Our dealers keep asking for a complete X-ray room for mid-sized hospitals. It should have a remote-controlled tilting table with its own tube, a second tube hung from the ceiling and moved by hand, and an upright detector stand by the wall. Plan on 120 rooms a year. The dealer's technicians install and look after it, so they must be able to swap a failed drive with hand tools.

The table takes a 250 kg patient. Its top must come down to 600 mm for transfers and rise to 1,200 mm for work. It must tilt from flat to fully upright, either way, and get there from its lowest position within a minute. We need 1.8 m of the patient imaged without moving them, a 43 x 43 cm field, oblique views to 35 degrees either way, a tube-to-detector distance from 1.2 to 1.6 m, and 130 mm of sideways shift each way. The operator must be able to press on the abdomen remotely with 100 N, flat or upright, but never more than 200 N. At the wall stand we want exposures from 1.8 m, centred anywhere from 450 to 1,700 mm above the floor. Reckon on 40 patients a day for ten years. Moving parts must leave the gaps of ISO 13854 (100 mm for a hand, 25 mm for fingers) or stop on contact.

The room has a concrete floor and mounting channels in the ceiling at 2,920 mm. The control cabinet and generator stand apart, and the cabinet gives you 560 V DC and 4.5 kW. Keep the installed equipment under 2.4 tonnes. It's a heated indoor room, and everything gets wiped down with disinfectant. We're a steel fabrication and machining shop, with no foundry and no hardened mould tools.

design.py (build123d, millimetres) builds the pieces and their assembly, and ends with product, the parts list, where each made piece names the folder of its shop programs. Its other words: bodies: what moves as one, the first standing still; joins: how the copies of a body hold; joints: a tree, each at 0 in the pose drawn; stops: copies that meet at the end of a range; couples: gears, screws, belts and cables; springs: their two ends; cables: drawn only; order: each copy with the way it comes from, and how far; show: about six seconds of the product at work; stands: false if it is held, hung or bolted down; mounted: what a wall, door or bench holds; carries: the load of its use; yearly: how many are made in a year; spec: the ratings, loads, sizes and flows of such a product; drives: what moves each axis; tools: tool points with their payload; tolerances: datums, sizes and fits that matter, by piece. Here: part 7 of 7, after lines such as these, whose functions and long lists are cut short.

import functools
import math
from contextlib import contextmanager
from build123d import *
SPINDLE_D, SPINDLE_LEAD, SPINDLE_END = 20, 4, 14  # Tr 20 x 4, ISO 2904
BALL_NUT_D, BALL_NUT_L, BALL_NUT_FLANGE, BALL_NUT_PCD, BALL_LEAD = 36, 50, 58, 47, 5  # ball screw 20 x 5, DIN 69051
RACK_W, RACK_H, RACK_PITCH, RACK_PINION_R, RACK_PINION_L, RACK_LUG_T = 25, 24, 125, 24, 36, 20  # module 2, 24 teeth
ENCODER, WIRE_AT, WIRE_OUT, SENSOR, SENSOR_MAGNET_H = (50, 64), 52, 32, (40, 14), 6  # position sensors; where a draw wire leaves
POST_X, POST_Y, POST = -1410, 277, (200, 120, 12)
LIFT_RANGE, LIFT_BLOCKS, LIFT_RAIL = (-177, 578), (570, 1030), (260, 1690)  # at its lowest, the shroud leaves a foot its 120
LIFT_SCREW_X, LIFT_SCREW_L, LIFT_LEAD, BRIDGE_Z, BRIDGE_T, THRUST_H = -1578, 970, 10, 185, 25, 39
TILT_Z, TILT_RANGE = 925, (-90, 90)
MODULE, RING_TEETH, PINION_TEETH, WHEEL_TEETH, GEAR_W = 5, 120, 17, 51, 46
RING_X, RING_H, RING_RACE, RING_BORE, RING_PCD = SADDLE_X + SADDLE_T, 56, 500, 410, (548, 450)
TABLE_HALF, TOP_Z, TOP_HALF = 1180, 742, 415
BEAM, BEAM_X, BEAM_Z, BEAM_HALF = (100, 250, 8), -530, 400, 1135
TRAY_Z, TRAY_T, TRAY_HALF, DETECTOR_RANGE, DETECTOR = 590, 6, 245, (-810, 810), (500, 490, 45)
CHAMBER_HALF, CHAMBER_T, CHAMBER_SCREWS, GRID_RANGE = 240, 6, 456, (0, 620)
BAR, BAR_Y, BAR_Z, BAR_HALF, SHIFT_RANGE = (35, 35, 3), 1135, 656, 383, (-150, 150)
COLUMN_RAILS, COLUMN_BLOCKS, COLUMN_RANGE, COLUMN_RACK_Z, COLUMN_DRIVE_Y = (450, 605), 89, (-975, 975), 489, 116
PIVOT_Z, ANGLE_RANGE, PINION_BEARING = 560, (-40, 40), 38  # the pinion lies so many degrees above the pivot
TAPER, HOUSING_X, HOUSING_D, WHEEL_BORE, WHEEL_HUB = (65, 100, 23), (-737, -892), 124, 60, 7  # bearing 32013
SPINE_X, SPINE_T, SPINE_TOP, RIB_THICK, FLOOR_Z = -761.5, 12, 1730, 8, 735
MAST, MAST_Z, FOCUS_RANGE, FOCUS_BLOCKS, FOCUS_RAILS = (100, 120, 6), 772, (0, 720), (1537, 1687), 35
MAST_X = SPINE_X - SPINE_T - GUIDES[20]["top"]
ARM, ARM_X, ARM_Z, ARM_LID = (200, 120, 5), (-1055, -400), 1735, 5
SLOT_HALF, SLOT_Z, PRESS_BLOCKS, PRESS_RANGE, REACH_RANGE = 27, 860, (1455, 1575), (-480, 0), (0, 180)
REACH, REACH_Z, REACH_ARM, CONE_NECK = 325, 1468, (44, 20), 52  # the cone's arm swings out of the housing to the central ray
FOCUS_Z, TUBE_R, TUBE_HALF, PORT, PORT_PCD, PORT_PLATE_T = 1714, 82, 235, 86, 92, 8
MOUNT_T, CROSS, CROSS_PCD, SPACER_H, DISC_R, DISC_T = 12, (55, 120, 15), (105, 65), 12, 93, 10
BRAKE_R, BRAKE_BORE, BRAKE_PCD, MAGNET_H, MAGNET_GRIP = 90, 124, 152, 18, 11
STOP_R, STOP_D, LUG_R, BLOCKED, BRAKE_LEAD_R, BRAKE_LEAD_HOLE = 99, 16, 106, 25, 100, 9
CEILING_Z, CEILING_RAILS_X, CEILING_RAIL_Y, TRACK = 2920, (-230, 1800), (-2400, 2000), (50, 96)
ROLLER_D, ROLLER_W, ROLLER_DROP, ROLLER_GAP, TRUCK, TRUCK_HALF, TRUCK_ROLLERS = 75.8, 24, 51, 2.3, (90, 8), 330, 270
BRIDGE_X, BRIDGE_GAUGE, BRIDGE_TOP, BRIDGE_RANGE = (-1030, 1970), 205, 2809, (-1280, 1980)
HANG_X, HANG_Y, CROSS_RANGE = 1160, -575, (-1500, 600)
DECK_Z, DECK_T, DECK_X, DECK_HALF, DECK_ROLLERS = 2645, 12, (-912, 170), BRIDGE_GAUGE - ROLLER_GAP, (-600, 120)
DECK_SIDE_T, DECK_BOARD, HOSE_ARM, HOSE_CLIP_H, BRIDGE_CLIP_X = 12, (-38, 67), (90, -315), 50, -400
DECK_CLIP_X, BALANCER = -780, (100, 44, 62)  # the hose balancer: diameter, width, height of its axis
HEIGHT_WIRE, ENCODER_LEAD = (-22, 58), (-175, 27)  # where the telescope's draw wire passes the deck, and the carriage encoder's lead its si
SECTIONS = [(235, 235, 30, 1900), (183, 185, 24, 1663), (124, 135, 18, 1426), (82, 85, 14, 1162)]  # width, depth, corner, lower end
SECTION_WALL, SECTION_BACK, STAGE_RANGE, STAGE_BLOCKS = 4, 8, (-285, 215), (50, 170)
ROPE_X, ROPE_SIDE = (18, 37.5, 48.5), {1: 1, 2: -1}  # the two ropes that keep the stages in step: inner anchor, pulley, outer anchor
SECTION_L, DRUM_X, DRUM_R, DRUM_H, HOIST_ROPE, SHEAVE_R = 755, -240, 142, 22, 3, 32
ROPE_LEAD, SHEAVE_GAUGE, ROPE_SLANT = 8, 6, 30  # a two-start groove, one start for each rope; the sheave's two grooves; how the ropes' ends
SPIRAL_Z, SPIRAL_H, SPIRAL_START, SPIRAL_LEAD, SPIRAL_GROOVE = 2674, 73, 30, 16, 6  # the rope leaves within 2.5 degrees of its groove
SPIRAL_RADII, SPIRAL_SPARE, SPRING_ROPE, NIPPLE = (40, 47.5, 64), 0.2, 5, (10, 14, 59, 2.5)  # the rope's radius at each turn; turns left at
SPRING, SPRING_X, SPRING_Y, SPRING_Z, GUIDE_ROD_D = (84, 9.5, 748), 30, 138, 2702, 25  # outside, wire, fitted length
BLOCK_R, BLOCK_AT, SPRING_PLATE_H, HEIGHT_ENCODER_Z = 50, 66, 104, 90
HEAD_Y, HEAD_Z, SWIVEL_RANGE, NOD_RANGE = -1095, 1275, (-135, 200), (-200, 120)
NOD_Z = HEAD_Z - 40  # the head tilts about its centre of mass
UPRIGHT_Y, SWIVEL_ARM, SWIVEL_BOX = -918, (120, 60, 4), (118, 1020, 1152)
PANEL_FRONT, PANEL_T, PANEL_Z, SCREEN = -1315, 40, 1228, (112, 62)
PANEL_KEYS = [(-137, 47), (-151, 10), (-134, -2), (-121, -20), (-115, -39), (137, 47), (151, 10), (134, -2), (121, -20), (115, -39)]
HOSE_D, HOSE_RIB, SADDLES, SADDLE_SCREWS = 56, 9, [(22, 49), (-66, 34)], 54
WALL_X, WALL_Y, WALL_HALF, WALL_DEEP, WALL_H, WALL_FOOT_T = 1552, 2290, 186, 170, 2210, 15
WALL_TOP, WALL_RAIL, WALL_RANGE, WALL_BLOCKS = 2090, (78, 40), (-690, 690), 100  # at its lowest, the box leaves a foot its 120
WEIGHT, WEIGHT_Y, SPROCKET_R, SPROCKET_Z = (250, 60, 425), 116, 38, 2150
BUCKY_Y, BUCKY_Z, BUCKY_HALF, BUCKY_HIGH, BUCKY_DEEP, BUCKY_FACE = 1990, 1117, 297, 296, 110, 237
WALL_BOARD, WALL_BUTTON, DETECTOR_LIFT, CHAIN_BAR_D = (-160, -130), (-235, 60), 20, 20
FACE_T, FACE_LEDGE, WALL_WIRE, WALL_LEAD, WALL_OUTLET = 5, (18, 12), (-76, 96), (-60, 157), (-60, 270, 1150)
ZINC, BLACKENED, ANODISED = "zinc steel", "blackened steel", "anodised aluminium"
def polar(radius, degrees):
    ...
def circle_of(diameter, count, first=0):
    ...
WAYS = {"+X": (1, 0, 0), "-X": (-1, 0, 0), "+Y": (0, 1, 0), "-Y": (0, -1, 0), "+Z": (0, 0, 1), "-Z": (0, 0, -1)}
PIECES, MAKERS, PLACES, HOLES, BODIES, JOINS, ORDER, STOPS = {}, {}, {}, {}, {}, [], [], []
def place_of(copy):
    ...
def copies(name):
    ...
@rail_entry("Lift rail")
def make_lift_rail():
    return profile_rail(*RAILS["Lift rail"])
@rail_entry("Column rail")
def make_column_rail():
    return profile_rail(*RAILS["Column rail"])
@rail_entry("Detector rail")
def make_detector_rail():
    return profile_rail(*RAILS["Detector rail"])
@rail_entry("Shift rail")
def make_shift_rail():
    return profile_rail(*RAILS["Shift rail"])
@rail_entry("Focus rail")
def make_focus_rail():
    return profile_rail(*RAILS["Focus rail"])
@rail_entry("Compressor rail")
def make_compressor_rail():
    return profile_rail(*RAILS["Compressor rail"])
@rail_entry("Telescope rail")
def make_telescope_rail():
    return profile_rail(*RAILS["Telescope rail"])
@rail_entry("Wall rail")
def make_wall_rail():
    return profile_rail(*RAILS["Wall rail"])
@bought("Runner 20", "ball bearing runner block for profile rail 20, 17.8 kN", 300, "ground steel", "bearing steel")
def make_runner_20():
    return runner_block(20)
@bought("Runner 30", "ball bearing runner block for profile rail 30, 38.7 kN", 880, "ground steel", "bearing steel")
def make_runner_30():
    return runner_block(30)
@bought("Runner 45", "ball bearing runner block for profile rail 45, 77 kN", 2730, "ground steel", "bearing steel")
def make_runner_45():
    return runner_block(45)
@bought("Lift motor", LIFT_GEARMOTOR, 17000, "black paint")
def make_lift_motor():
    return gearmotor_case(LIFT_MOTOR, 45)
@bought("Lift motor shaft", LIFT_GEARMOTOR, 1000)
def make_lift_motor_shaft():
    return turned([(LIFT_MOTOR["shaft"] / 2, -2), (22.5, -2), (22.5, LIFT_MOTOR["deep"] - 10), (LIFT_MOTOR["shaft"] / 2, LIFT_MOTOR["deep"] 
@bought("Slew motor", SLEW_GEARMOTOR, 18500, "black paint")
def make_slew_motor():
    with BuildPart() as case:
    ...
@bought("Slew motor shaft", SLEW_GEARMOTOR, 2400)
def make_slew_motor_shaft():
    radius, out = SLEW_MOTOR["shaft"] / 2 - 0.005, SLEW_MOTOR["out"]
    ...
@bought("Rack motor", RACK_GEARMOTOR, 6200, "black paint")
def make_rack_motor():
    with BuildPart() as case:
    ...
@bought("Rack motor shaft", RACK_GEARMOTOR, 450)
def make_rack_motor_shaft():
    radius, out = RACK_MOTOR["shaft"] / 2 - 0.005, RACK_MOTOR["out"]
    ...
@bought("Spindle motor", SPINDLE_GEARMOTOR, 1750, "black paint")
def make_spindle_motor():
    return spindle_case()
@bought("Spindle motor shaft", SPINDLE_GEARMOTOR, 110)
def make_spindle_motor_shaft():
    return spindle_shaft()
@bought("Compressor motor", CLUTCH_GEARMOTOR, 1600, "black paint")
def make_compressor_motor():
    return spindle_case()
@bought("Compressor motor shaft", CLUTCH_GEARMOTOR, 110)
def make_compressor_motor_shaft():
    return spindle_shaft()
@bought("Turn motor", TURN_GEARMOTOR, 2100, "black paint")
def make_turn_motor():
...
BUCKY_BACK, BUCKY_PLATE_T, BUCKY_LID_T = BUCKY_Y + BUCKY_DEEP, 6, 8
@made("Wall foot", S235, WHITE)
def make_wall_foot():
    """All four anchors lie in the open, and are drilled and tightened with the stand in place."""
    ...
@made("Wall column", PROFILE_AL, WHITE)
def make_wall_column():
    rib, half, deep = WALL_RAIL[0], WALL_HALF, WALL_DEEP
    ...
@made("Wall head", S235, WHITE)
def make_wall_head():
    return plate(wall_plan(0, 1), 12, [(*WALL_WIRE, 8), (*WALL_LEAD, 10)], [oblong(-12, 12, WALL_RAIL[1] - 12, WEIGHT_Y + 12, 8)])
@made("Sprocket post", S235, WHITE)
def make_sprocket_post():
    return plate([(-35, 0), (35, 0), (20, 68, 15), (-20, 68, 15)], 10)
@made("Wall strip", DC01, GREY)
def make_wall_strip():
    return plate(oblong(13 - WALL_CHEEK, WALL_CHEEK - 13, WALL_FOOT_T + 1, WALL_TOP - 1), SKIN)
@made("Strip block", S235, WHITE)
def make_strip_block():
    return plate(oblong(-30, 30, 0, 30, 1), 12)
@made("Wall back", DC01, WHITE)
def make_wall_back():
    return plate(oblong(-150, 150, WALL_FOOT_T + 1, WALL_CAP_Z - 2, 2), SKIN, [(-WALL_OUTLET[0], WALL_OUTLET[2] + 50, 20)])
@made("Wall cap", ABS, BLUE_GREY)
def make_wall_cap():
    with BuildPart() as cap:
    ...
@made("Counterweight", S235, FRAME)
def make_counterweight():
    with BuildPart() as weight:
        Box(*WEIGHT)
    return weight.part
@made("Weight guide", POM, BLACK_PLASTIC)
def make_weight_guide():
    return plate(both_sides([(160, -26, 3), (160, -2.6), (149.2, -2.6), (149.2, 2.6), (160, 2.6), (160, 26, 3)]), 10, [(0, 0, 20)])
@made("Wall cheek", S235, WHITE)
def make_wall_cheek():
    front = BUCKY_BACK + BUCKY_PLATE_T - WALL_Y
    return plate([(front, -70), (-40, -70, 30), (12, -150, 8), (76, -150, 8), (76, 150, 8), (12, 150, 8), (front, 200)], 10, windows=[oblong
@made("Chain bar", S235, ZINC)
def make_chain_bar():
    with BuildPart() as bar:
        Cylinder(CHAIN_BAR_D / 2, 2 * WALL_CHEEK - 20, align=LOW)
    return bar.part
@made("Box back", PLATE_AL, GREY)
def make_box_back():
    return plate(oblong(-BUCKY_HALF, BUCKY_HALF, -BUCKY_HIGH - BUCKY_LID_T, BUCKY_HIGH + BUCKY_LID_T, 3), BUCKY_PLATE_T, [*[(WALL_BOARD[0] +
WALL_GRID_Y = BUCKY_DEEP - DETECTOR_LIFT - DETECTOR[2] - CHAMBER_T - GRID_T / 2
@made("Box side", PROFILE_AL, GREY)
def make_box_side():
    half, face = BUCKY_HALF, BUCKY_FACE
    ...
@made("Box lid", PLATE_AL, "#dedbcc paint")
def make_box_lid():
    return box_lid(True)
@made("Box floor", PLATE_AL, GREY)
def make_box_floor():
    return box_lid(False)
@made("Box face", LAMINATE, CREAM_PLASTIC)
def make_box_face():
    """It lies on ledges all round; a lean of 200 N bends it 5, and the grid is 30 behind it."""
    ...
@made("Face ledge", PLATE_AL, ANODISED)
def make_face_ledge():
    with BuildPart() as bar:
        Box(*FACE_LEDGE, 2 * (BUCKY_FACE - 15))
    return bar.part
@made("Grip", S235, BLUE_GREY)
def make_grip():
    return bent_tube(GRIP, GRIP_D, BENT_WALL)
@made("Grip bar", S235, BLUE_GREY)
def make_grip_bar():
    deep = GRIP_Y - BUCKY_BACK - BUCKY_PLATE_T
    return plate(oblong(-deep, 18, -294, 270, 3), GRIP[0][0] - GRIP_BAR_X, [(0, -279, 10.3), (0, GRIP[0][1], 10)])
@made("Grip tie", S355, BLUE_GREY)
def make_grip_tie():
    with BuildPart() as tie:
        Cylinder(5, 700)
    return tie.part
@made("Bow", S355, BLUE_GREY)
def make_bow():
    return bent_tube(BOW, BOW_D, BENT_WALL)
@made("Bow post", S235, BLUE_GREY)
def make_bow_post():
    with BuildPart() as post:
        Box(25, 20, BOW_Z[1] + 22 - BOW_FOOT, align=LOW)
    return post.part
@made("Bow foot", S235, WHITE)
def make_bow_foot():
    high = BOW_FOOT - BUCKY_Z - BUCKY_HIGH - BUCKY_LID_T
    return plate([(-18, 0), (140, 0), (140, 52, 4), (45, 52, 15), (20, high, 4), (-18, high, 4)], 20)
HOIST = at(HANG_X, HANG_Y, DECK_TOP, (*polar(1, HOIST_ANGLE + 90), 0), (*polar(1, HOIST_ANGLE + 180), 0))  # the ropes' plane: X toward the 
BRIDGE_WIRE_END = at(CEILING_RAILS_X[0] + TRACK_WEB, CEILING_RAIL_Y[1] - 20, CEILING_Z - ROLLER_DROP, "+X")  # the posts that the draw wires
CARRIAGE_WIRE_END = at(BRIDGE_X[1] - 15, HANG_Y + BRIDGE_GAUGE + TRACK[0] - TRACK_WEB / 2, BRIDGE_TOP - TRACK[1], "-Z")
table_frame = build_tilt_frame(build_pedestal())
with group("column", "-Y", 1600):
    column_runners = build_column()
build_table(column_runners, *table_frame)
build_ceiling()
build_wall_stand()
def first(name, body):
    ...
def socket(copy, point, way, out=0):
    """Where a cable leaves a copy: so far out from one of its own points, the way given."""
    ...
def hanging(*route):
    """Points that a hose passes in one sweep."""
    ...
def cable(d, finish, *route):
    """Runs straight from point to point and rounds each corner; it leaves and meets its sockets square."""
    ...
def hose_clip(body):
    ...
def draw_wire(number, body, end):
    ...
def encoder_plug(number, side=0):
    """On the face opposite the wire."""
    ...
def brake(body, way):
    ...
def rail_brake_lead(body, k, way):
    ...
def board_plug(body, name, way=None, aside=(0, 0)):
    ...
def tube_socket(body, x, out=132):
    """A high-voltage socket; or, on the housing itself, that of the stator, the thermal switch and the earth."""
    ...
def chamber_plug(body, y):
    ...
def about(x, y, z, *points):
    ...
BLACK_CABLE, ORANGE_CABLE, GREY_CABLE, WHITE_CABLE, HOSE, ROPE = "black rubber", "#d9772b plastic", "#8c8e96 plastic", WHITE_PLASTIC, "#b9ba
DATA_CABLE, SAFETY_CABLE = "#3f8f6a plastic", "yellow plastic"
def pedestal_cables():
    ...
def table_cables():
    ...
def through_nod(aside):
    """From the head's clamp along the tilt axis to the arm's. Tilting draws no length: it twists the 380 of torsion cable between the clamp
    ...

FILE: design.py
def ceiling_cables():
    head, hang, deck = functools.partial(about, HANG_X, HEAD_Y, HEAD_Z), functools.partial(about, HANG_X, HANG_Y, 0), functools.partial(about, HANG_X, HANG_Y, DECK_TOP)
    # The hose's three spans are 3.0, 1.6 and 3.5 m long. Bridge and carriage draw the ends of the first two 2.6 and 1.4 m apart; telescope, swivel and tilt together take 3.4 of the last.
    # The balancer holds the last span's slack up by a saddle, and pays out as the tube comes down
    saddle = (HANG_X + HOSE_ARM[0] + BALANCER[0] / 2, HANG_Y + HOSE_ARM[1], 2575)
    yield cable(HOSE_D, HOSE, *hanging("frame", (-1715, -1200, CEILING_Z), (-1690, -1200, 2350), (-1590, -1200, 2000), (-1455, -1200, 1791), (-1218, -1200, 1693), (-1053, -1200, 1781),
                "bridge", (-945, -1200, 1976), (-904, -1200, 2207), (-850, -1110, 2560), (-660, -990, 2735), hose_clip("bridge"), (-260, -1050, 2680), (-240, -1260, 2470),
                "trolley", (-10, -1390, 2340), (220, -1230, 2450), (240, -990, 2630), hose_clip("trolley"), (560, -980, 2610), (610, -1300, 2410), (690, -1600, 2280),
                (860, -1700, 2250), (1030, -1600, 2280), (1090, -1300, 2390), (1140, -990, 2525), saddle, (1425, -935, 2460), (1373, -960, 2190), "stage 2", (1315, -960, 1915), "head", (1256, -965, 1740), (1210, -975, 1594), *head((40, 115, 150))))
    yield cable(2, ROPE, socket("Hose balancer-1", (BALANCER[0] / 2, 0, BALANCER[2]), "-Z"), saddle)
    for end, bow in ((-1, (-60, 135, 150)), (1, (120, 150, 140))):
        yield cable(16, GREY_CABLE, "head", *head((40 + 9 * end, 115, 190), (40 + 12 * end, 118, 150), bow, (150 * end, 175, 108)), tube_socket("head", 150 * end))
    for d, (x, z), start, end in zip((10, 6), SADDLES, ([(22, 38, 144)], [(34, 100, 190), (-35, 100, 170), (-66, 38, 160)]), (75, -75)):  # the stator's cable, and the housing's earth
        yield cable(d, GREY_CABLE, "head", *head(*start, (x, 38, TUBE_R + z - 6), (x, 38, TUBE_R + z - 22), (end, 112, 75)), tube_socket("head", end, TUBE_R))
    back = PANEL_BACK - HEAD_Y
    yield cable(8, GREY_CABLE, "head", *head((-226, 57, 100), (-235, 20, 90), (-215, -70, 70), (-110, back + 50, -15), (-60, back + 10, -22), (-55, back - 16, -25)), board_plug("head", "bus"))
    yield cable(3, GREY_CABLE, board_plug("head", "display"), socket("Touch screen-1", (40, -18, 0), "+Y"))
    for k, (x, z) in enumerate(PANEL_KEYS):
        for pole in (-1, 1):
            yield cable(1.2, GREY_CABLE, socket(f"Panel button-{k + 1}", (0, 2 * pole, -16), "+Y"),
                        *head((0.8 * x, back - 16, PANEL_Z - HEAD_Z + 0.4 * z + pole), (26 + 0.3 * x, back - 20, PANEL_Z - HEAD_Z - 19 + pole)), board_plug("head", "keys", aside=(k - 4.5, 0.7 * pole)))
    yield cable(6, GREY_CABLE, board_plug("head", "next"), *head((50, back - 25, -36), (-55, back - 25, -32), (-63, back + 10, -26), (-95, back + 45, -70), (-135, -90, -150)), socket("Ceiling collimator-1", (-107, -60, -50), "-X"))
    yield cable(7, GREY_CABLE, board_plug("head", "brakes"), *head((50, back - 27, -52), (-52, back - 27, -20), (-58, back + 14, -20), (-20, back + 45, -60), (125, -110, -75), (128, 10, -112), (180, 95, -150), (180, 98, -28)),
                *through_nod(4), *head((110, 385, -148), (190, 190, -140), (190, 156, -40), (150, 156, -40)), brake("swivel", "+X"))
    elbow = hanging("stage 3", *hang((135, -175, 1205), (152, -115, 1190), (150, -50, 1178)))
    yield cable(40, HOSE, *elbow)  # sleeves the swivel brake's lead
    yield cable(6, BLACK_CABLE, *hanging("swivel", *head((150, 156, -40), (160, 165, -120), (115, 200, -235), (130, 290, -235), (150, 270, -120), (140, 250, -40), (125, 320, -35))), *elbow,
                *hang((BRAKE_LEAD_R - 3, 0, 1190), (BRAKE_LEAD_R - 3, 0, SWIVEL_Z - MAGNET_H / 2), (97, -36, SWIVEL_Z - MAGNET_H / 2)), brake("stage 3", (1, -0.6, 0)))
    x, (y, z) = SPRING_X + 20, DECK_BOARD
    yield cable(8, GREY_CABLE, "trolley", *deck((150, HOSE_ARM[1], 30), (210, -280, 10), (210, -160, 10), (200, y - 58, z), (x + 16, y - 58, z)), board_plug("trolley", "bus", (0.5, -1, 0)))
    from_board = lambda k: [board_plug("trolley", "brakes", (0.5, 1, 0), (0, 4 * k - 4)), *deck((x + 10, y + 53 + 4 * k, z), (x + 10, y + 53 + 4 * k, 122))]
    yield cable(4, BLACK_CABLE, *from_board(0), *deck((-60, 10, 143), (-116, 0, 143), (-130, 0, 130)), brake("trolley", "+X"))
    hole = sum(DECK_ROLLERS) / 2 + 45
    for k, s in enumerate((-1, 1)):
        yield cable(4, BLACK_CABLE, *from_board(k + 1), *deck((0, 170 * s, 122), (hole, 170 * s, 101), (hole, 223 * s, 101)), rail_brake_lead("trolley", k, "+X"))
    from_hose = ["bridge", tuple(hose_clip("bridge")["at"] + Vector(40, 0, 0)), (-320, -836, 2795), (-40, -836, 2795), (0, -836, 2816)]
    yield cable(5, GREY_CABLE, *from_hose, (0, -700, 2830), (-126, -560, 2837), encoder_plug(1))
    yield cable(5, GREY_CABLE, board_plug("trolley", "next", (0.5, 1, 0)), *deck((x + 10, y + 64, z + 10), (x + 10, y + 64, 137), (10, HEIGHT_WIRE[1] - 10, 137)), encoder_plug(2, 10))
    yield cable(5, GREY_CABLE, encoder_plug(2, -10), *deck((10, HEIGHT_WIRE[1] + 10, 140), (-20, 183, 128), *[(ENCODER_LEAD[0], y, z) for y, z in ((183, 110), (183, 36), (183, ENCODER_LEAD[1]), (222, ENCODER_LEAD[1]))]), encoder_plug(3))
    yield draw_wire(1, "frame", (BRIDGE_WIRE_END * Pos(0, 0, 96)).position)
    yield draw_wire(2, "stage 1", hang((*HEIGHT_WIRE, SECTIONS[1][3] + SECTION_L - 6))[0])
    yield draw_wire(3, "bridge", (CARRIAGE_WIRE_END * Pos(0, 0, 28)).position)
    yield cable(4, GREY_CABLE, socket("Ceiling collimator-1", (107, -60, -50), "+X"), *head((160, -80, -160), (165, back + 12, PANEL_Z + 10 - HEAD_Z)), socket("Tilt sensor-1", (0, 0, 7), "+X", SENSOR[0] / 2))
    yield cable(4, GREY_CABLE, socket("Ceiling collimator-1", (107, 20, -50), "+X"), *head((150, 20, -168), (168, 95, -160), (168, 98, -36)), *through_nod(-4),
                *hang((40, -105, 1126), (88, -88, 1126), (88, -40, 1032)), socket("Swivel sensor-1", (0, 0, 7), "+X", SENSOR[0] / 2))
    for k, (rail, s) in enumerate(zip(CEILING_RAILS_X, (1, -1))):
        face, z = rail + s * (TRACK[0] + ROLLER_GAP), CEILING_Z - ROLLER_DROP
        yield cable(4, BLACK_CABLE, *from_hose, (face + 130 * s, -805, 2815), (face + 50 * s, HANG_Y - 80, z - 10), (face + 12 * s, HANG_Y - 45, z), (face - 10 * s, HANG_Y - 45, z),
                    rail_brake_lead("bridge", k, "-Y"))
    high, reach = HOIST_Z - DECK_TOP, math.sqrt(DRUM_X ** 2 - DRUM_R ** 2)
    for s in (-1, 1):  # the main rope and the safety rope
        in_plane = lambda *points: [tuple((HOIST * Pos(x, y, s * SHEAVE_GAUGE / 2)).position) for x, y in points]
        over = [(SHEAVE_R + a, high - SHEAVE_R + b) for a, b in (polar(SHEAVE_R, angle) for angle in (90, 120, 150, 180))]
        yield cable(HOIST_ROPE, ROPE, "drum", tuple((HOIST * Pos(reach, high + s * ROPE_LEAD / 4)).position), "trolley", *in_plane((60, high)), *hanging("trolley", *in_plane((45, high), *over, (0, 40))),
                    "stage 3", *hang((0, 10 * s, SWIVEL_Z + MOUNT_T + 40)))
    x, z = SPRING_X - SPRING[2] + BLOCK_AT, SPRING_Z - DECK_TOP
    around = [(x + 30, -BLOCK_R, z), *[(x + a, -b, z) for a, b in circle_of(2 * BLOCK_R, 8, 90)[:5]], (x + 30, BLOCK_R, z)]
    yield cable(SPRING_ROPE, ROPE, "drum", *deck((DRUM_X, -rope_radius(SPIRAL_TURN) - 0.3, SPIRAL_Z + SPIRAL_START + SPIRAL_LEAD * SPIRAL_TURN - DECK_TOP)), *hanging("crosshead", *deck(*around)),
                socket("Rope tensioner-1", (0, 0, -40), "-X"))
    for k, anchor in ((1, ("trolley", DECK_Z - 40)), (2, ("stage 1", SECTIONS[1][3] + SECTION_L - 14))):
        y, low, top = section_back(k) - SECTION_BACK - 12, SECTIONS[k][3] + 24, SECTIONS[k + 1][3] + section_length(k + 1) - 18
        inner, pulley, outer = (ROPE_SIDE[k] * x for x in (ROPE_X[0], ROPE_X[1] - 11, ROPE_X[2]))
        yield cable(2, ROPE, anchor[0], *hang((outer, y, anchor[1])), f"stage {k}", *hang((outer, y, low - 11), (pulley, y, low - 11)), f"stage {k + 1}", *hang((pulley, y, top - 30), (inner, y - 6, top)))


def wall_cables():
    x, y, z = WALL_X + WALL_BOARD[0], BUCKY_BACK + BUCKY_PLATE_T, BUCKY_Z + WALL_BOARD[1]
    outlet = (WALL_X + WALL_OUTLET[0], WALL_Y + WALL_OUTLET[1], WALL_OUTLET[2])
    # The hose is 1.5 m long and rises behind the stand to an outlet at half height, 1.2 m from the carriage at most
    yield cable(36, HOSE, socket(first("Board cover", "wall carriage"), (-58, 0, BOARD_COVER[2]), "+Y"),
                *hanging("wall carriage", (x - 80, y + 100, z - 60), (1272, 2210, 800), (1252, 2215, 667), "frame", (1250, 2290, 561), (1280, 2390, 497), (1350, 2485, 480), (1460, 2500, 580), (outlet[0], 2495, 800),
                         (outlet[0], 2495, 1040), outlet))
    yield cable(8, GREY_CABLE, "wall carriage", (x - 58, y + 40, z), (x - 56, y + 20, z), board_plug("wall carriage", "bus", (-1, 0.5, 0)))
    yield cable(6, GREY_CABLE, board_plug("wall carriage", "next", (1, 0.5, 0)), (x + 56, y + 10, z), socket(first("Detector", "wall carriage"), (WALL_BOARD[0] + 58, WALL_BOARD[1], 0), "+Y"))
    yield cable(6, DATA_CABLE, "wall carriage", (x - 61, y + 40, z + 3), socket(first("Detector", "wall carriage"), (WALL_BOARD[0] - 61, WALL_BOARD[1] + 3, 0), "+Y"))
    yield cable(4, GREY_CABLE, "wall carriage", (x - 61, y + 40, z - 4), (x - 61, y - 18, z - 4), (WALL_X - 270, y - 18, z - 4), (WALL_X - 270, BUCKY_Y + WALL_GRID_Y + 5, z - 4), chamber_plug("wall carriage", WALL_BOARD[1] - 4))
    stand = functools.partial(about, WALL_X, WALL_Y, 0)
    yield cable(5, GREY_CABLE, encoder_plug(4), *stand((-44, WALL_WIRE[1], 2190), (*WALL_LEAD, 2190), (*WALL_LEAD, outlet[2] + 50), (*WALL_OUTLET[:2], outlet[2] + 50)))
    yield draw_wire(4, "weight", stand((*WALL_WIRE, WALL_MID + WEIGHT[2] / 2 + 26))[0])
    for pole in (-1, 1):
        yield cable(1.2, GREY_CABLE, socket(first("Panel button", "wall carriage"), (0, 2 * pole, -16), "-Y"), (WALL_X + WALL_BUTTON[0], y - 22, BUCKY_Z + WALL_BUTTON[1] + 2 * pole), (x + 58, y - 22, z + 6 * pole),
                    (x + 58, y + 16, z + 6 * pole), board_plug("wall carriage", "keys", aside=(pole, 0)))
    for k, s in enumerate((-1, 1)):
        yield cable(3, BLACK_CABLE, board_plug("wall carriage", "brakes", (1, 0.5, 0), (0, -4 * k)), (x + 57, y + 10, z + 40), (WALL_X - 70, y + 70, WALL_MID + 20), (WALL_X + 52 * s, y + 110, WALL_MID + 20),
                    (WALL_X + 50 * s, WALL_Y - 10, WALL_MID), rail_brake_lead("wall carriage", k, "-Y"))
    front, rear = WALL_Y + WALL_RAIL[1], WALL_Y + WEIGHT_Y
    for x in (WALL_X - 4.5, WALL_X + 4.5):  # the side plates of a roller chain 06B
        over = [(x, (front + rear) / 2 - a, SPROCKET_Z + b) for a, b in circle_of(2 * SPROCKET_R, 8, 0)[:5]]
        yield cable(3, BLACKENED, "wall carriage", (x, front, WALL_MID + 78), *hanging("frame", (x, front, SPROCKET_Z - 15), *over, (x, rear, SPROCKET_Z - 15)), "weight", (x, rear, WALL_MID + WEIGHT[2] / 2 + 26))


if __name__ == "__main__":
    assembly = Compound(children=[
        *copies("Lift rail"),  # Lift rail

        *copies("Column rail"),  # Column rail
        *copies("Detector rail"),  # Detector rail
        *copies("Shift rail"),  # Shift rail
        *copies("Focus rail"),  # Focus rail
        *copies("Compressor rail"),  # Compressor rail
        *copies("Telescope rail"),  # Telescope rail
        *copies("Wall rail"),  # Wall rail
        *copies("Runner 20"),  # Runner 20
        *copies("Runner 30"),  # Runner 30
        *copies("Runner 45"),  # Runner 45
        *copies("Lift motor"),  # Lift motor
        *copies("Lift motor shaft"),  # Lift motor shaft
        *copies("Slew motor"),  # Slew motor
        *copies("Slew motor shaft"),  # Slew motor shaft
        *copies("Rack motor"),  # Rack motor
        *copies("Rack motor shaft"),  # Rack motor shaft
        *copies("Spindle motor"),  # Spindle motor
        *copies("Spindle motor shaft"),  # Spindle motor shaft
        *copies("Compressor motor"),  # Compressor motor
        *copies("Compressor motor shaft"),  # Compressor motor shaft
        *copies("Turn motor"),  # Turn motor
        *copies("Turn motor shaft"),  # Turn motor shaft
        *copies("Focus screw"),  # Focus screw
        *copies("Compressor screw"),  # Compressor screw
        *copies("Shift screw"),  # Shift screw
        *copies("Spindle nut"),  # Spindle nut
        *copies("Focus nut"),  # Focus nut
        *copies("Compressor nut"),  # Compressor nut
        *copies("Lift screw"),  # Lift screw
        *copies("Lift nut"),  # Lift nut
        *copies("Thrust unit"),  # Thrust unit
        *copies("Thrust unit ring"),  # Thrust unit ring
        *copies("Column rack"),  # Column rack
        *copies("Detector rack"),  # Detector rack
        *copies("Rack pinion"),  # Rack pinion
        *copies("Slewing ring"),  # Slewing ring
        *copies("Slewing ring inner"),  # Slewing ring inner
        *copies("Taper cup"),  # Taper cup
        *copies("Taper cone"),  # Taper cone
        *copies("Wheel key"),  # Wheel key
        *copies("Cross bearing"),  # Cross bearing
        *copies("Cross bearing inner"),  # Cross bearing inner
        *copies("Drum bearing"),  # Drum bearing
        *copies("Drum bearing inner"),  # Drum bearing inner
        *copies("Ring brake"),  # Ring brake
        *copies("Ring brake armature"),  # Ring brake armature
        *copies("Track brake"),  # Track brake
        *copies("Wall brake"),  # Wall brake
        *copies("Column brake"),  # Column brake
        *copies("Fall catch"),  # Fall catch
        *copies("Fall catch rotor"),  # Fall catch rotor
        *copies("Buffer"),  # Buffer
        *copies("Large buffer"),  # Large buffer
        *copies("End buffer"),  # End buffer
        *copies("Cantilever pad"),  # Cantilever pad
        *copies("Drive pad"),  # Drive pad
        *copies("Safety edge"),  # Safety edge
        *copies("Wire encoder"),  # Wire encoder
        *copies("Tilt sensor"),  # Tilt sensor
        *copies("Swivel sensor"),  # Swivel sensor
        *copies("Sensor magnet"),  # Sensor magnet
        *copies("Hose balancer"),  # Hose balancer
        *copies("Fan"),  # Fan
        *copies("Track roller"),  # Track roller
        *copies("Sheave"),  # Sheave
        *copies("Sheave block"),  # Sheave block
        *copies("Rope tensioner"),  # Rope tensioner
        *copies("Rope terminal"),  # Rope terminal
        *copies("Rope nipple"),  # Rope nipple
        *copies("Rope clamp"),  # Rope clamp
        *copies("Chain anchor"),  # Chain anchor
        *copies("Hose clip"),  # Hose clip
        *copies("Cable saddle"),  # Cable saddle
        *copies("Cable clamp"),  # Cable clamp
        *copies("Wide cable clamp"),  # Wide cable clamp
        *copies("Earth stud"),  # Earth stud
        *copies("Rope pulley"),  # Rope pulley
        *copies("Idler sprocket"),  # Idler sprocket
        *copies("Dowel"),  # Dowel
        *copies("Crosshead bush"),  # Crosshead bush
        *copies("Bar plug"),  # Bar plug
        *copies("Rod cap"),  # Rod cap
        *copies("Force cell"),  # Force cell
        *copies("Glow ring"),  # Glow ring
        *copies("Console light"),  # Console light
        *copies("X-ray tube"),  # X-ray tube
        *copies("Table collimator"),  # Table collimator
        *copies("Collimator display"),  # Collimator display
        *copies("Ceiling collimator"),  # Ceiling collimator
        *copies("Detector"),  # Detector
        *copies("Exposure chamber"),  # Exposure chamber
        *copies("Grid"),  # Grid
        *copies("Wall grid"),  # Wall grid
        *copies("Grid magnet"),  # Grid magnet
        *copies("Grid ejector"),  # Grid ejector
        *copies("Top panel"),  # Top panel
        *copies("Reach actuator"),  # Reach actuator
        *copies("Reach actuator hub"),  # Reach actuator hub
        *copies("Power supply"),  # Power supply
        *copies("Fuse"),  # Fuse
        *copies("Contactor"),  # Contactor
        *copies("Safety relay"),  # Safety relay
        *copies("Distributor"),  # Distributor
        *copies("Branch fuses"),  # Branch fuses
        *copies("Safety junction"),  # Safety junction
        *copies("Inlet"),  # Inlet
        *copies("Signal inlet"),  # Signal inlet
        *copies("Cord grip"),  # Cord grip
        *copies("Stop button"),  # Stop button
        *copies("Stop nut"),  # Stop nut
        *copies("Key foil"),  # Key foil
        *copies("Keypad display"),  # Keypad display
        *copies("Touch screen"),  # Touch screen
        *copies("Panel button"),  # Panel button
        *copies("Button nut"),  # Button nut
        *copies("Insert"),  # Insert
        *copies("Hose loop"),  # Hose loop
        *copies("Chain bow"),  # Chain bow
        *copies("Base plate"),  # Base plate
        *copies("Head plate"),  # Head plate
        *copies("Post"),  # Post
        *copies("Lift rail seat"),  # Lift rail seat
        *copies("Column rail seat"),  # Column rail seat
        *copies("Column rack seat"),  # Column rack seat
        *copies("Runner pad"),  # Runner pad
        *copies("Screw bridge"),  # Screw bridge
        *copies("Bridge web"),  # Bridge web
        *copies("Tower cover"),  # Tower cover
        *copies("Front panel"),  # Front panel
        *copies("Centre panel"),  # Centre panel
        *copies("Plinth panel"),  # Plinth panel
        *copies("Floor cover"),  # Floor cover
        *copies("Back panel"),  # Back panel
        *copies("Saddle plate"),  # Saddle plate
        *copies("Lift cheek"),  # Lift cheek
        *copies("Nut shelf"),  # Nut shelf
        *copies("Shroud"),  # Shroud
        *copies("Pinion"),  # Pinion
        *copies("Gear guard"),  # Gear guard
        *copies("Pinion washer"),  # Pinion washer
        *copies("Hub disc"),  # Hub disc
        *copies("Yoke upright"),  # Yoke upright
        *copies("Cantilever"),  # Cantilever
        *copies("Cantilever cap"),  # Cantilever cap
        *copies("Main beam"),  # Main beam
        *copies("Beam cap"),  # Beam cap
        *copies("Column stop"),  # Column stop
        *copies("End arm"),  # End arm
        *copies("Chain guard"),  # Chain guard
        *copies("Chain tray"),  # Chain tray
        *copies("Track tube"),  # Track tube
        *copies("Rack tube"),  # Rack tube
        *copies("Fascia rib"),  # Fascia rib
        *copies("Motor lug"),  # Motor lug
        *copies("Hub cover"),  # Hub cover
        *copies("Disc cover"),  # Disc cover
        *copies("Belly"),  # Belly
        *copies("Fascia"),  # Fascia
        *copies("Near corner cover"),  # Near corner cover
        *copies("Far corner cover"),  # Far corner cover
        *copies("Console"),  # Console
        *copies("Keypad"),  # Keypad
        *copies("Near end cover"),  # Near end cover
        *copies("Far end cover"),  # Far end cover
        *copies("End panel"),  # End panel
        *copies("End lid"),  # End lid
        *copies("Front well cover"),  # Front well cover
        *copies("Rear well cover"),  # Rear well cover
        *copies("Shift plate"),  # Shift plate
        *copies("Cross bar"),  # Cross bar
        *copies("Nut lug"),  # Nut lug
        *copies("Top carrier"),  # Top carrier
        *copies("Side rail"),  # Side rail
        *copies("Stiffener"),  # Stiffener
        *copies("Top bush"),  # Top bush
        *copies("Detector tray"),  # Detector tray
        *copies("Grid guide"),  # Grid guide
        *copies("Grid keeper"),  # Grid keeper
        *copies("Drive lug"),  # Drive lug
        *copies("Pinion guard"),  # Pinion guard
        *copies("Drive cover"),  # Drive cover
        *copies("Drive cover end"),  # Drive cover end
        *copies("Column carriage"),  # Column carriage
        *copies("Pivot shaft"),  # Pivot shaft
        *copies("Angle wheel"),  # Angle wheel
        *copies("Wheel washer"),  # Wheel washer
        *copies("Pivot housing"),  # Pivot housing
        *copies("Spine"),  # Spine
        *copies("Bulkhead"),  # Bulkhead
        *copies("Column rib"),  # Column rib
        *copies("Column floor"),  # Column floor
        *copies("Compressor shelf"),  # Compressor shelf
        *copies("Mast"),  # Mast
        *copies("Mast catch"),  # Mast catch
        *copies("Mast lug"),  # Mast lug
        *copies("Tube arm"),  # Tube arm
        *copies("Arm cap"),  # Arm cap
        *copies("Arm lid"),  # Arm lid
        *copies("Arm flange"),  # Arm flange
        *copies("Near shell"),  # Near shell
        *copies("Far shell"),  # Far shell
        *copies("Rear shell"),  # Rear shell
        *copies("Column cap"),  # Column cap
        *copies("Foot side"),  # Foot side
        *copies("Foot back"),  # Foot back
        *copies("Foot deck"),  # Foot deck
        *copies("Compressor slide"),  # Compressor slide
        *copies("Compressor lug"),  # Compressor lug
        *copies("Compressor tongue"),  # Compressor tongue
        *copies("Actuator plate"),  # Actuator plate
        *copies("Cover stay"),  # Cover stay
        *copies("Near compressor cover"),  # Near compressor cover
        *copies("Far compressor cover"),  # Far compressor cover
        *copies("Lower compressor cover"),  # Lower compressor cover
        *copies("Compressor arm"),  # Compressor arm
        *copies("Compressor cone"),  # Compressor cone
        *copies("Bearing spacer"),  # Bearing spacer
        *copies("Cradle disc"),  # Cradle disc
        *copies("Brake disc"),  # Brake disc
        *copies("Stop pin"),  # Stop pin
        *copies("Cradle arm"),  # Cradle arm
        *copies("Port plate"),  # Port plate
        *copies("Cover rail"),  # Cover rail
        *copies("Port ring"),  # Port ring
        *copies("Near oval cover"),  # Near oval cover
        *copies("Far oval cover"),  # Far oval cover
        *copies("Near neck cover"),  # Near neck cover
        *copies("Far neck cover"),  # Far neck cover
        *copies("Board cover"),  # Board cover
        *copies("Node board"),  # Node board
        *copies("Ceiling rail"),  # Ceiling rail
        *copies("Bridge rail"),  # Bridge rail
        *copies("Truck"),  # Truck
        *copies("Deck"),  # Deck
        *copies("Deck side"),  # Deck side
        *copies("Drum bridge"),  # Drum bridge
        *copies("Hose arm"),  # Hose arm
        *copies("Spring plate"),  # Spring plate
        *copies("Guide rod"),  # Guide rod
        *copies("Balance spring"),  # Balance spring
        *copies("Spring guide"),  # Spring guide
        *copies("Crosshead"),  # Crosshead
        *copies("Drum axle"),  # Drum axle
        *copies("Spiral"),  # Spiral
        *copies("Drum"),  # Drum
        *copies("Drum sleeve"),  # Drum sleeve
        *copies("Wide washer"),  # Wide washer
        *copies("Sheave post"),  # Sheave post
        *copies("Outer section"),  # Outer section
        *copies("Second section"),  # Second section
        *copies("Third section"),  # Third section
        *copies("Inner section"),  # Inner section
        *copies("Swivel plate"),  # Swivel plate
        *copies("Swivel arm"),  # Swivel arm
        *copies("Upright"),  # Upright
        *copies("Arm gusset"),  # Arm gusset
        *copies("Swivel box"),  # Swivel box
        *copies("Tube shelf"),  # Tube shelf
        *copies("Shelf gusset"),  # Shelf gusset
        *copies("Panel back"),  # Panel back
        *copies("Control panel"),  # Control panel
        *copies("Hose bracket"),  # Hose bracket
        *copies("Wall foot"),  # Wall foot
        *copies("Wall column"),  # Wall column
        *copies("Wall head"),  # Wall head
        *copies("Sprocket post"),  # Sprocket post
        *copies("Wall strip"),  # Wall strip
        *copies("Strip block"),  # Strip block
        *copies("Wall back"),  # Wall back
        *copies("Wall cap"),  # Wall cap
        *copies("Counterweight"),  # Counterweight
        *copies("Weight guide"),  # Weight guide
        *copies("Wall cheek"),  # Wall cheek
        *copies("Chain bar"),  # Chain bar
        *copies("Box back"),  # Box back
        *copies("Box side"),  # Box side
        *copies("Box lid"),  # Box lid
        *copies("Box floor"),  # Box floor
        *copies("Box face"),  # Box face
        *copies("Face ledge"),  # Face ledge
        *copies("Grip"),  # Grip
        *copies("Grip bar"),  # Grip bar
        *copies("Grip tie"),  # Grip tie
        *copies("Bow"),  # Bow
        *copies("Bow post"),  # Bow post
        *copies("Bow foot"),  # Bow foot
        *copies("Cap screw M12x45"),  # Cap screw M12x45
        *copies("Cap screw M10x40"),  # Cap screw M10x40
        *copies("Cap screw M10x35"),  # Cap screw M10x35
        *copies("Cap screw M8x30"),  # Cap screw M8x30
        *copies("Cap screw M4x12"),  # Cap screw M4x12
        *copies("Button screw M5x12"),  # Button screw M5x12
        *copies("Button screw M4x10"),  # Button screw M4x10
        *copies("Button screw M4x8"),  # Button screw M4x8
        *copies("Cap screw M12x55"),  # Cap screw M12x55
        *copies("Standoff M5x72"),  # Standoff M5x72
        *copies("Button screw M5x10"),  # Button screw M5x10
        *copies("Cap screw M10x150"),  # Cap screw M10x150
        *copies("Flat screw M8x25"),  # Flat screw M8x25
        *copies("Cap screw M12x50"),  # Cap screw M12x50
        *copies("Button screw M4x12"),  # Button screw M4x12
        *copies("Standoff M5x46"),  # Standoff M5x46
        *copies("Standoff M5x25"),  # Standoff M5x25
        *copies("Cap screw M5x30"),  # Cap screw M5x30
        *copies("Flat screw M5x30"),  # Flat screw M5x30
        *copies("Cap screw M6x90"),  # Cap screw M6x90
        *copies("Set screw M5x6"),  # Set screw M5x6
        *copies("Cap screw M10x140"),  # Cap screw M10x140
        *copies("Cap screw M5x20"),  # Cap screw M5x20
        *copies("Flat screw M5x18"),  # Flat screw M5x18
        *copies("Cap screw M5x16"),  # Cap screw M5x16
        *copies("Standoff M5x70"),  # Standoff M5x70
        *copies("Standoff M4x120"),  # Standoff M4x120
        *copies("Standoff M4x76"),  # Standoff M4x76
        *copies("Cable bush 64x5"),  # Cable bush 64x5
        *copies("Flat screw M5x10"),  # Flat screw M5x10
        *copies("Standoff M5x105"),  # Standoff M5x105
        *copies("Cap screw M5x22"),  # Cap screw M5x22
        *copies("Cap screw M6x25"),  # Cap screw M6x25
        *copies("Button screw M4x25"),  # Button screw M4x25
        *copies("Flat screw M6x45"),  # Flat screw M6x45
        *copies("Set screw M6x12"),  # Set screw M6x12
        *copies("Cap screw M10x20"),  # Cap screw M10x20
        *copies("Flat screw M5x12"),  # Flat screw M5x12
        *copies("Cap screw M6x16"),  # Cap screw M6x16
        *copies("Button screw M4x20"),  # Button screw M4x20
        *copies("Button screw M4x6"),  # Button screw M4x6
        *copies("Button screw M3x8"),  # Button screw M3x8
        *copies("Standoff M5x80"),  # Standoff M5x80
        *copies("Standoff M5x30"),  # Standoff M5x30
        *copies("Flat screw M8x70"),  # Flat screw M8x70
        *copies("Cap screw M8x20"),  # Cap screw M8x20
        *copies("Nut M12"),  # Nut M12
        *copies("Nut M8"),  # Nut M8
        *copies("Nut M10"),  # Nut M10
        *copies("Flat screw M8x30"),  # Flat screw M8x30
        *copies("Flat screw M12x30"),  # Flat screw M12x30
        *copies("Standoff M5x16"),  # Standoff M5x16
        *copies("Flat screw M5x14"),  # Flat screw M5x14
        *copies("Standoff M5x56"),  # Standoff M5x56
        *copies("Cap screw M5x35"),  # Cap screw M5x35
        *copies("Flat screw M6x30"),  # Flat screw M6x30
        *copies("Flat screw M5x25"),  # Flat screw M5x25
        *copies("Flat screw M8x35"),  # Flat screw M8x35
        *copies("Standoff M3x8"),  # Standoff M3x8
        *copies("Button screw M3x6"),  # Button screw M3x6
        *copies("Cable bush 20x2.5"),  # Cable bush 20x2.5
        *copies("Flat screw M6x20"),  # Flat screw M6x20
        *copies("Flat screw M5x20"),  # Flat screw M5x20
        *copies("Flat screw M6x25"),  # Flat screw M6x25
        *copies("Cap screw M6x20"),  # Cap screw M6x20
        *copies("Cap screw M6x18"),  # Cap screw M6x18
        *copies("Standoff M4x30"),  # Standoff M4x30
        *copies("Cable bush 20x5"),  # Cable bush 20x5
        *copies("Cap screw M5x12"),  # Cap screw M5x12
        *copies("Flat screw M5x16"),  # Flat screw M5x16
        *copies("Cable bush 20x6"),  # Cable bush 20x6
        *copies("Standoff M6x20"),  # Standoff M6x20
        *copies("Cap screw M8x25"),  # Cap screw M8x25
        *copies("Flat screw M4x16"),  # Flat screw M4x16
        *copies("Button screw M4x16"),  # Button screw M4x16
        *copies("Cable bush 20x1.5"),  # Cable bush 20x1.5
        *copies("Thrust spacer"),  # Thrust spacer
        *copies("Cap screw M10x50"),  # Cap screw M10x50
        *copies("Detector rail seat"),  # Detector rail seat
        *copies("Detector rack seat"),  # Detector rack seat
        *copies("Energy chain"),  # Energy chain
        *copies("Cable bush 36x8"),  # Cable bush 36x8
        *copies("Shell strap"),  # Shell strap
        *copies("Arm edge"),  # Arm edge
        *copies("Port trim"),  # Port trim
        *copies("Lock nut"),  # Lock nut
        *copies("Standoff M5x82"),  # Standoff M5x82
        *copies("Runner shim"),  # Runner shim
        *copies("Chain driver"),  # Chain driver
        *copies("Chain bracket"),  # Chain bracket
        *copies("Flat screw M4x8"),  # Flat screw M4x8
        *copies("Cable bush 36x1.5"),  # Cable bush 36x1.5
        *copies("Drive bumper"),  # Drive bumper
        *copies("Lead clip"),  # Lead clip
        *copies("Near fascia"),  # Near fascia
        *copies("Cable bush 30x12"),  # Cable bush 30x12
        *copies("Cable bush 9x12"),  # Cable bush 9x12
    ])


def joint(name, kind, on, moves, point, axis, span=None, **more):
    return {"name": name, "type": kind, "on": on, "moves": moves, "at": list(point), "axis": list(WAYS[axis]), **({"range": list(span)} if span else {}), **more}


def rotor(name, on, copy, axis):
    """A motor's shaft with what it carries."""
    return joint(name, "hinge", on, name, tuple(place_of(copy).position), axis)


def drive(name, motor, body, shaft_body, rated, peak, speed):
    return {"joint": name, "by": [first(motor, body), first(motor + " shaft", shaft_body)], "rated": rated, "peak": peak, "speed": speed, "brake": True}


def ring_brake(fixed, turning):
    return [first("Ring brake", fixed), first("Ring brake armature", turning)]


def unit(follower, name, ratio, turning, fixed):
    return {"follows": follower, "drive": name, "ratio": ratio, "between": [turning, fixed], "unit": True}


PER_MM, MEAN_RADIUS = math.degrees(1 / RACK_PINION_R), rope_radius(SPIRAL_TURN)

product = {
    "name": "Remote-controlled X-ray room",
    "yearly": 120,

    "pieces": PIECES,
    "bodies": BODIES,
    "joins": JOINS,
    "joints": [
        # The controller lifts the table before it tilts it. It reads where the ceiling tube hangs, and halts table and column short of it until it is pushed away.
        # It also stops the column short of floor and ceiling, and caps the drives' joint power.
        joint("lift", "slide", "frame", "lift", (POST_X, 0, TILT_Z), "+Z", LIFT_RANGE),
        joint("tilt", "hinge", "lift", "tilt", (RING_X, 0, TILT_Z), "+X", TILT_RANGE, after={"lift": LIFT_RANGE[1], "ceiling carriage": 200}),
        joint("column travel", "slide", "tilt", "carriage", (BEAM_X, 0, PIVOT_Z), "+Y", COLUMN_RANGE),
        joint("column angle", "hinge", "carriage", "column", (HOUSING_X[0], 0, PIVOT_Z), "+X", ANGLE_RANGE),
        joint("focal distance", "slide", "column", "mast", (MAST_X, 0, FOCUS_BLOCKS[0]), "+Z", FOCUS_RANGE),
        joint("tube rotation", "hinge", "mast", "tube", (ARM_X[1], 0, FOCUS_Z), "+X", (-180, 180), after={"compressor": -300}),
        joint("compressor", "slide", "column", "compressor", (SPINE_X, 0, PRESS_BLOCKS[0]), "+Z", PRESS_RANGE),
        joint("compressor reach", "hinge", "compressor", "reach", (-REACH, 0, ACTUATOR_Z), "-Z", REACH_RANGE, after={"compressor": -300}),
        joint("detector travel", "slide", "tilt", "detector", (0, 0, TRAY_Z), "+Y", DETECTOR_RANGE),
        joint("top shift", "slide", "tilt", "top", (0, 0, BAR_Z), "+X", SHIFT_RANGE),
        rotor("lift screw", "frame", "Lift screw-1", "+Z"),
        rotor("tilt pinion", "tilt", first("Pinion", "tilt pinion"), "+X"),
        rotor("column pinion", "carriage", first("Rack pinion", "column pinion"), "+X"),
        rotor("angle pinion", "column", first("Pinion", "angle pinion"), "+X"),
        rotor("focus screw", "column", "Focus screw-1", "+Z"),
        rotor("compressor screw", "column", "Compressor screw-1", "+Z"),
        rotor("detector pinion", "detector", first("Rack pinion", "detector pinion"), "+X"),
        rotor("near shift screw", "tilt", "Shift screw-1", "+X"),
        rotor("far shift screw", "tilt", "Shift screw-2", "+X"),
        # The rest is moved by hand. Bridge, carriage and wall carriage have two brakes each, of which holds_by names one
        joint("ceiling bridge", "slide", "frame", "bridge", (HANG_X, HANG_Y, CEILING_Z), "+Y", BRIDGE_RANGE, after={"telescope": STAGE_RANGE[1]}, holds_by=[first("Track brake", "bridge"), "Ceiling rail-1"]),
        joint("ceiling carriage", "slide", "bridge", "trolley", (HANG_X, HANG_Y, BRIDGE_TOP), "+X", CROSS_RANGE, after={"telescope": STAGE_RANGE[1]}, holds_by=[first("Track brake", "trolley"), "Bridge rail-1"]),
        joint("telescope", "slide", "trolley", "stage 1", (HANG_X, HANG_Y, SECTIONS[0][3]), "+Z", STAGE_RANGE, holds_by=ring_brake("trolley", "drum")),
        joint("stage 2", "slide", "stage 1", "stage 2", (HANG_X, HANG_Y, SECTIONS[1][3]), "+Z", STAGE_RANGE),
        joint("stage 3", "slide", "stage 2", "stage 3", (HANG_X, HANG_Y, SECTIONS[2][3]), "+Z", STAGE_RANGE),
        joint("drum", "hinge", "trolley", "drum", (HANG_X + DRUM_X, HANG_Y, DRUM_Z), "+Z"),
        joint("crosshead", "slide", "trolley", "crosshead", (HANG_X, HANG_Y, SPRING_Z), "+X", [round(-travel * 3 * MEAN_RADIUS / 2 / DRUM_R) for travel in reversed(STAGE_RANGE)]),
        joint("swivel", "hinge", "stage 3", "swivel", (HANG_X, HANG_Y, SWIVEL_Z), "+Z", SWIVEL_RANGE, holds_by=ring_brake("stage 3", "swivel")),
        joint("ceiling tube tilt", "hinge", "swivel", "head", (HANG_X, UPRIGHT_Y, NOD_Z), "+Y", NOD_RANGE, holds_by=ring_brake("swivel", "head")),
        joint("wall carriage", "slide", "frame", "wall carriage", (WALL_X, WALL_Y, WALL_MID), "+Z", WALL_RANGE, holds_by=["Wall brake-1", "Wall rail-2"]),
        joint("weight", "slide", "frame", "weight", (WALL_X, WALL_Y + WEIGHT_Y, WALL_MID), "+Z", WALL_RANGE),
        joint("grid", "slide", "detector", "grid", (0, 0, GRID_Z), "+X", GRID_RANGE, comes_out=True),
        joint("wall grid", "slide", "wall carriage", "wall grid", (WALL_X, BUCKY_Y + WALL_GRID_Y, BUCKY_Z), "+X", GRID_RANGE, comes_out=True),
    ],
    "stops": STOPS,
    "couples": [
        unit("lift screw", "lift", -360 / LIFT_LEAD, "Lift screw-1", "Lift nut-1"),
        {"follows": "tilt pinion", "drive": "tilt", "ratio": RING_TEETH / PINION_TEETH, "between": [first("Pinion", "tilt pinion"), "Slewing ring-1"]},
        unit("column pinion", "column travel", -PER_MM, first("Rack pinion", "column pinion"), "Column rack-1"),
        {"follows": "angle pinion", "drive": "column angle", "ratio": WHEEL_TEETH / PINION_TEETH, "between": [first("Pinion", "angle pinion"), "Angle wheel-1"]},
        unit("focus screw", "focal distance", -360 / SPINDLE_LEAD, "Focus screw-1", "Focus nut-1"),
        unit("compressor screw", "compressor", -360 / BALL_LEAD, "Compressor screw-1", "Compressor nut-1"),
        unit("detector pinion", "detector travel", -PER_MM, first("Rack pinion", "detector pinion"), "Detector rack-1"),
        unit("near shift screw", "top shift", -360 / SPINDLE_LEAD, "Shift screw-1", "Spindle nut-1"),
        unit("far shift screw", "top shift", -360 / SPINDLE_LEAD, "Shift screw-2", "Spindle nut-2"),
        {"follows": "stage 2", "drive": "telescope", "ratio": 1, "cable": True},
        {"follows": "stage 3", "drive": "stage 2", "ratio": 1, "cable": True},
        {"follows": "drum", "drive": "stage 3", "ratio": -math.degrees(3 / DRUM_R), "cable": True},
        {"follows": "crosshead", "drive": "drum", "ratio": math.radians(MEAN_RADIUS / 2), "cable": True},  # the spiral's radius changes as it turns; this is its mean
        {"follows": "weight", "drive": "wall carriage", "ratio": -1, "cable": True},
    ],
    "drives": [
        drive("lift", "Lift motor", "frame", "lift screw", 28000, 34000, 25),
        drive("tilt", "Slew motor", "tilt", "tilt pinion", 6750, 10000, 4.5),
        drive("column travel", "Rack motor", "carriage", "column pinion", 3300, 6600, 150),
        drive("column angle", "Slew motor", "column", "angle pinion", 2850, 4300, 11),
        drive("focal distance", "Spindle motor", "column", "focus screw", 1300, 2600, 35),
        {"joint": "tube rotation", "by": ["Turn motor shaft-1", "Turn motor-1"], "rated": 45, "peak": 90, "speed": 20, "brake": True},
        # The Force cell ends the stroke at 150 N. The clutch slips at 110 N, 190 N with the slide's weight; the ball screw runs back, so without power
        # the slide is pushed up by hand against the clutch, or the arm is swung aside against its own.
        drive("compressor", "Compressor motor", "column", "compressor screw", 110, 110, 35),
        {"joint": "compressor reach", "by": ["Reach actuator-1", "Reach actuator hub-1"], "rated": 4, "peak": 4, "speed": 45},
        drive("detector travel", "Rack motor", "detector", "detector pinion", 3300, 6600, 150),
        drive("top shift", "Spindle motor", "tilt", "near shift screw", 2600, 5200, 30),  # the near and the far motor together, in step; by names the near one
    ],
    "tools": [{"on": "Top panel-1", "at": [0, 0, TOP_Z], "payload_kg": 250}],
    "springs": [{"copy": f"Balance spring-{k + 1}", "from": ["crosshead", [HANG_X + SPRING_X - SPRING[2], HANG_Y + y, SPRING_Z]], "to": ["trolley", [HANG_X + SPRING_X, HANG_Y + y, SPRING_Z]]}
                for k, y in enumerate((-SPRING_Y, SPRING_Y))],
    # Supply rails. Generator, image computer and control cabinet (400 V three-phase) stand apart; their cables end at the two inlets, the Cord grip and the two hoses.
    #   560 V DC, 32 A on 4 mm2, with earth and field bus: Inlet, Fuse, both Contactors in series, then the Lift motor and, through the slewing ring, the Distributor
    #     (orange hybrid cables). All motors at their peak and the Power supply draw 31 A.
    #   24 V, 40 A: the Power supply, fed from the Fuse. The Branch fuses give 1 A to the Glow ring, 2 A to the Safety relay, and 32 A on 4 mm2 through both Contactors
    #     and the hybrid cable to the Distributor, which fuses each output. All loads at their peak draw 25 A, of which 5 A are the drives' logic and brakes.
    #   24 V, 2 A for each Node board, with CAN: from the Distributor (keypad), the ceiling hose (carriage, panel) and the wall hose (detector box).
    #   Each X-ray tube: two grey 150 kV cables from the generator, and a third for its stator, thermal switch and earth.
    #   Earth: from the Inlet to the studs on the post, the lift cheek, the yoke and the tube arm, and in each hybrid cable to its motor's case.
    #   The steel covers are earthed by their screws, whose seats are masked against the paint. The wall stand carries 24 V only.
    # Each gearmotor holds its own drive, absolute encoder and brake output, so that one cable brings it supply and bus.
    #   Lift motor, 8 A peak: orange cable from the second Contactor.
    #   Tilt motor and detector motor, 6 and 4 A peak: an orange cable each from the Distributor, the detector's through the Energy chain. Its drive runs the Grid ejector out and in, 0.5 A.
    #   Column angle, travel and focus motors, 6, 4 and 0.6 A peak: one orange cable through the chain and the mast, from motor to motor.
    #     The travel motor's drive opens the two Column brakes, 1 A each, only while it runs and feels its load.
    #   Compressor motor and Reach actuator, 24 V, 4 and 1 A peak: black cable on from the focus motor. The Force cell's white lead goes to the actuator's bus.
    #   Top shift motors, 0.6 A peak each: an orange cable each from the Distributor through the main beam.
    #   Turn motor, 24 V, 6 A peak, with the Fan after it, and the Table collimator, 3 A: black and white cables through the chain. Table detector, 1 A: grey cable in the Energy chain.
    #   Keypad board, 24 V only: its own grey cable from the Distributor through the main beam; it reads the Key foil, and feeds the Keypad display and the Console light.
    #   Carriage board: drum brake 0.75 A, two rail brakes 0.4 A, and the Wire encoders of telescope and carriage; its key socket is spare.
    #     The bridge's two brakes and Wire encoder go to the cabinet through the ceiling hose.
    #   Panel board: ten buttons, Touch screen, Ceiling collimator with the Tilt sensor and Swivel sensor after it, and the swivel and tilt brakes, 0.75 A each.
    #   Wall board: the detector's supply, release button and two rail brakes, 0.4 A each. The stand's Wire encoder has its own lead to the wall.
    # Images: each Detector has a green Gigabit Ethernet cable to the image computer, and each Exposure chamber a screened grey one to the generator, which ends the exposure;
    #   the table's go through the Signal inlet, the stand's through the wall hose.
    # Every driven axis runs only while its key is held. The Stop button's two contacts and four circuits of contact pads (Cantilever pad; Drive pad with both Drive bumpers; Safety edge;
    # Arm edge) have four cores each in the yellow cables, by way of the Safety junction to the Safety relay. The button drops both Contactors, either of which cuts both supplies
    # of the table's drives, and their brakes close; the brakes of the hand-moved units are shut unless their own key is held. A pad halts all drives by their safe-stop pair,
    # within 3 of the lift's travel, 4 of the focus drive's and 10 of the detector's, and then lets them back away only.
    "cables": [*pedestal_cables(), *table_cables(), *ceiling_cables(), *wall_cables()],
    "order": ORDER,
    "tolerances": {"together": [["Column carriage", "Pivot shaft"]]},  # the two dowel holes are reamed through both, with the flange screwed on
    "show": [
        {"move": {"lift": 500, "top shift": 100, "focal distance": 250, "telescope": 100, "ceiling carriage": -130, "wall carriage": 460}, "seconds": 1.2},
        {"move": {"column travel": 600, "detector travel": 600, "column angle": 25, "ceiling bridge": 500, "swivel": 90, "ceiling tube tilt": -90}, "seconds": 1.3},
        {"move": {"tilt": 75, "column travel": -300, "detector travel": -300, "column angle": 0, "top shift": 0, "compressor": -300}, "seconds": 1.6},
        {"move": {"compressor reach": 180, "compressor": -420, "tube rotation": 20}, "seconds": 0.8},
        {"move": {"tilt": 0, "column travel": 0, "detector travel": 0, "compressor reach": 0, "tube rotation": 0, "swivel": 0, "ceiling tube tilt": 0}, "seconds": 1.5},
    ],
    "carries": [{"on": ["Top panel-1"], "newtons": 2500}],
    "stands": False,
    "mounted": ["Base plate-1", "Ceiling rail-1", "Ceiling rail-2", "Wall foot-1"],
    "spec": {"grams": 1800000, "volts": 560, "watts": 4500,
             "work": [{"drive": "lift", "by": "motor", "out": "lift", "travel": LIFT_RANGE[1] - LIFT_RANGE[0], "newtons": 2500, "rated": 28000}]},
}
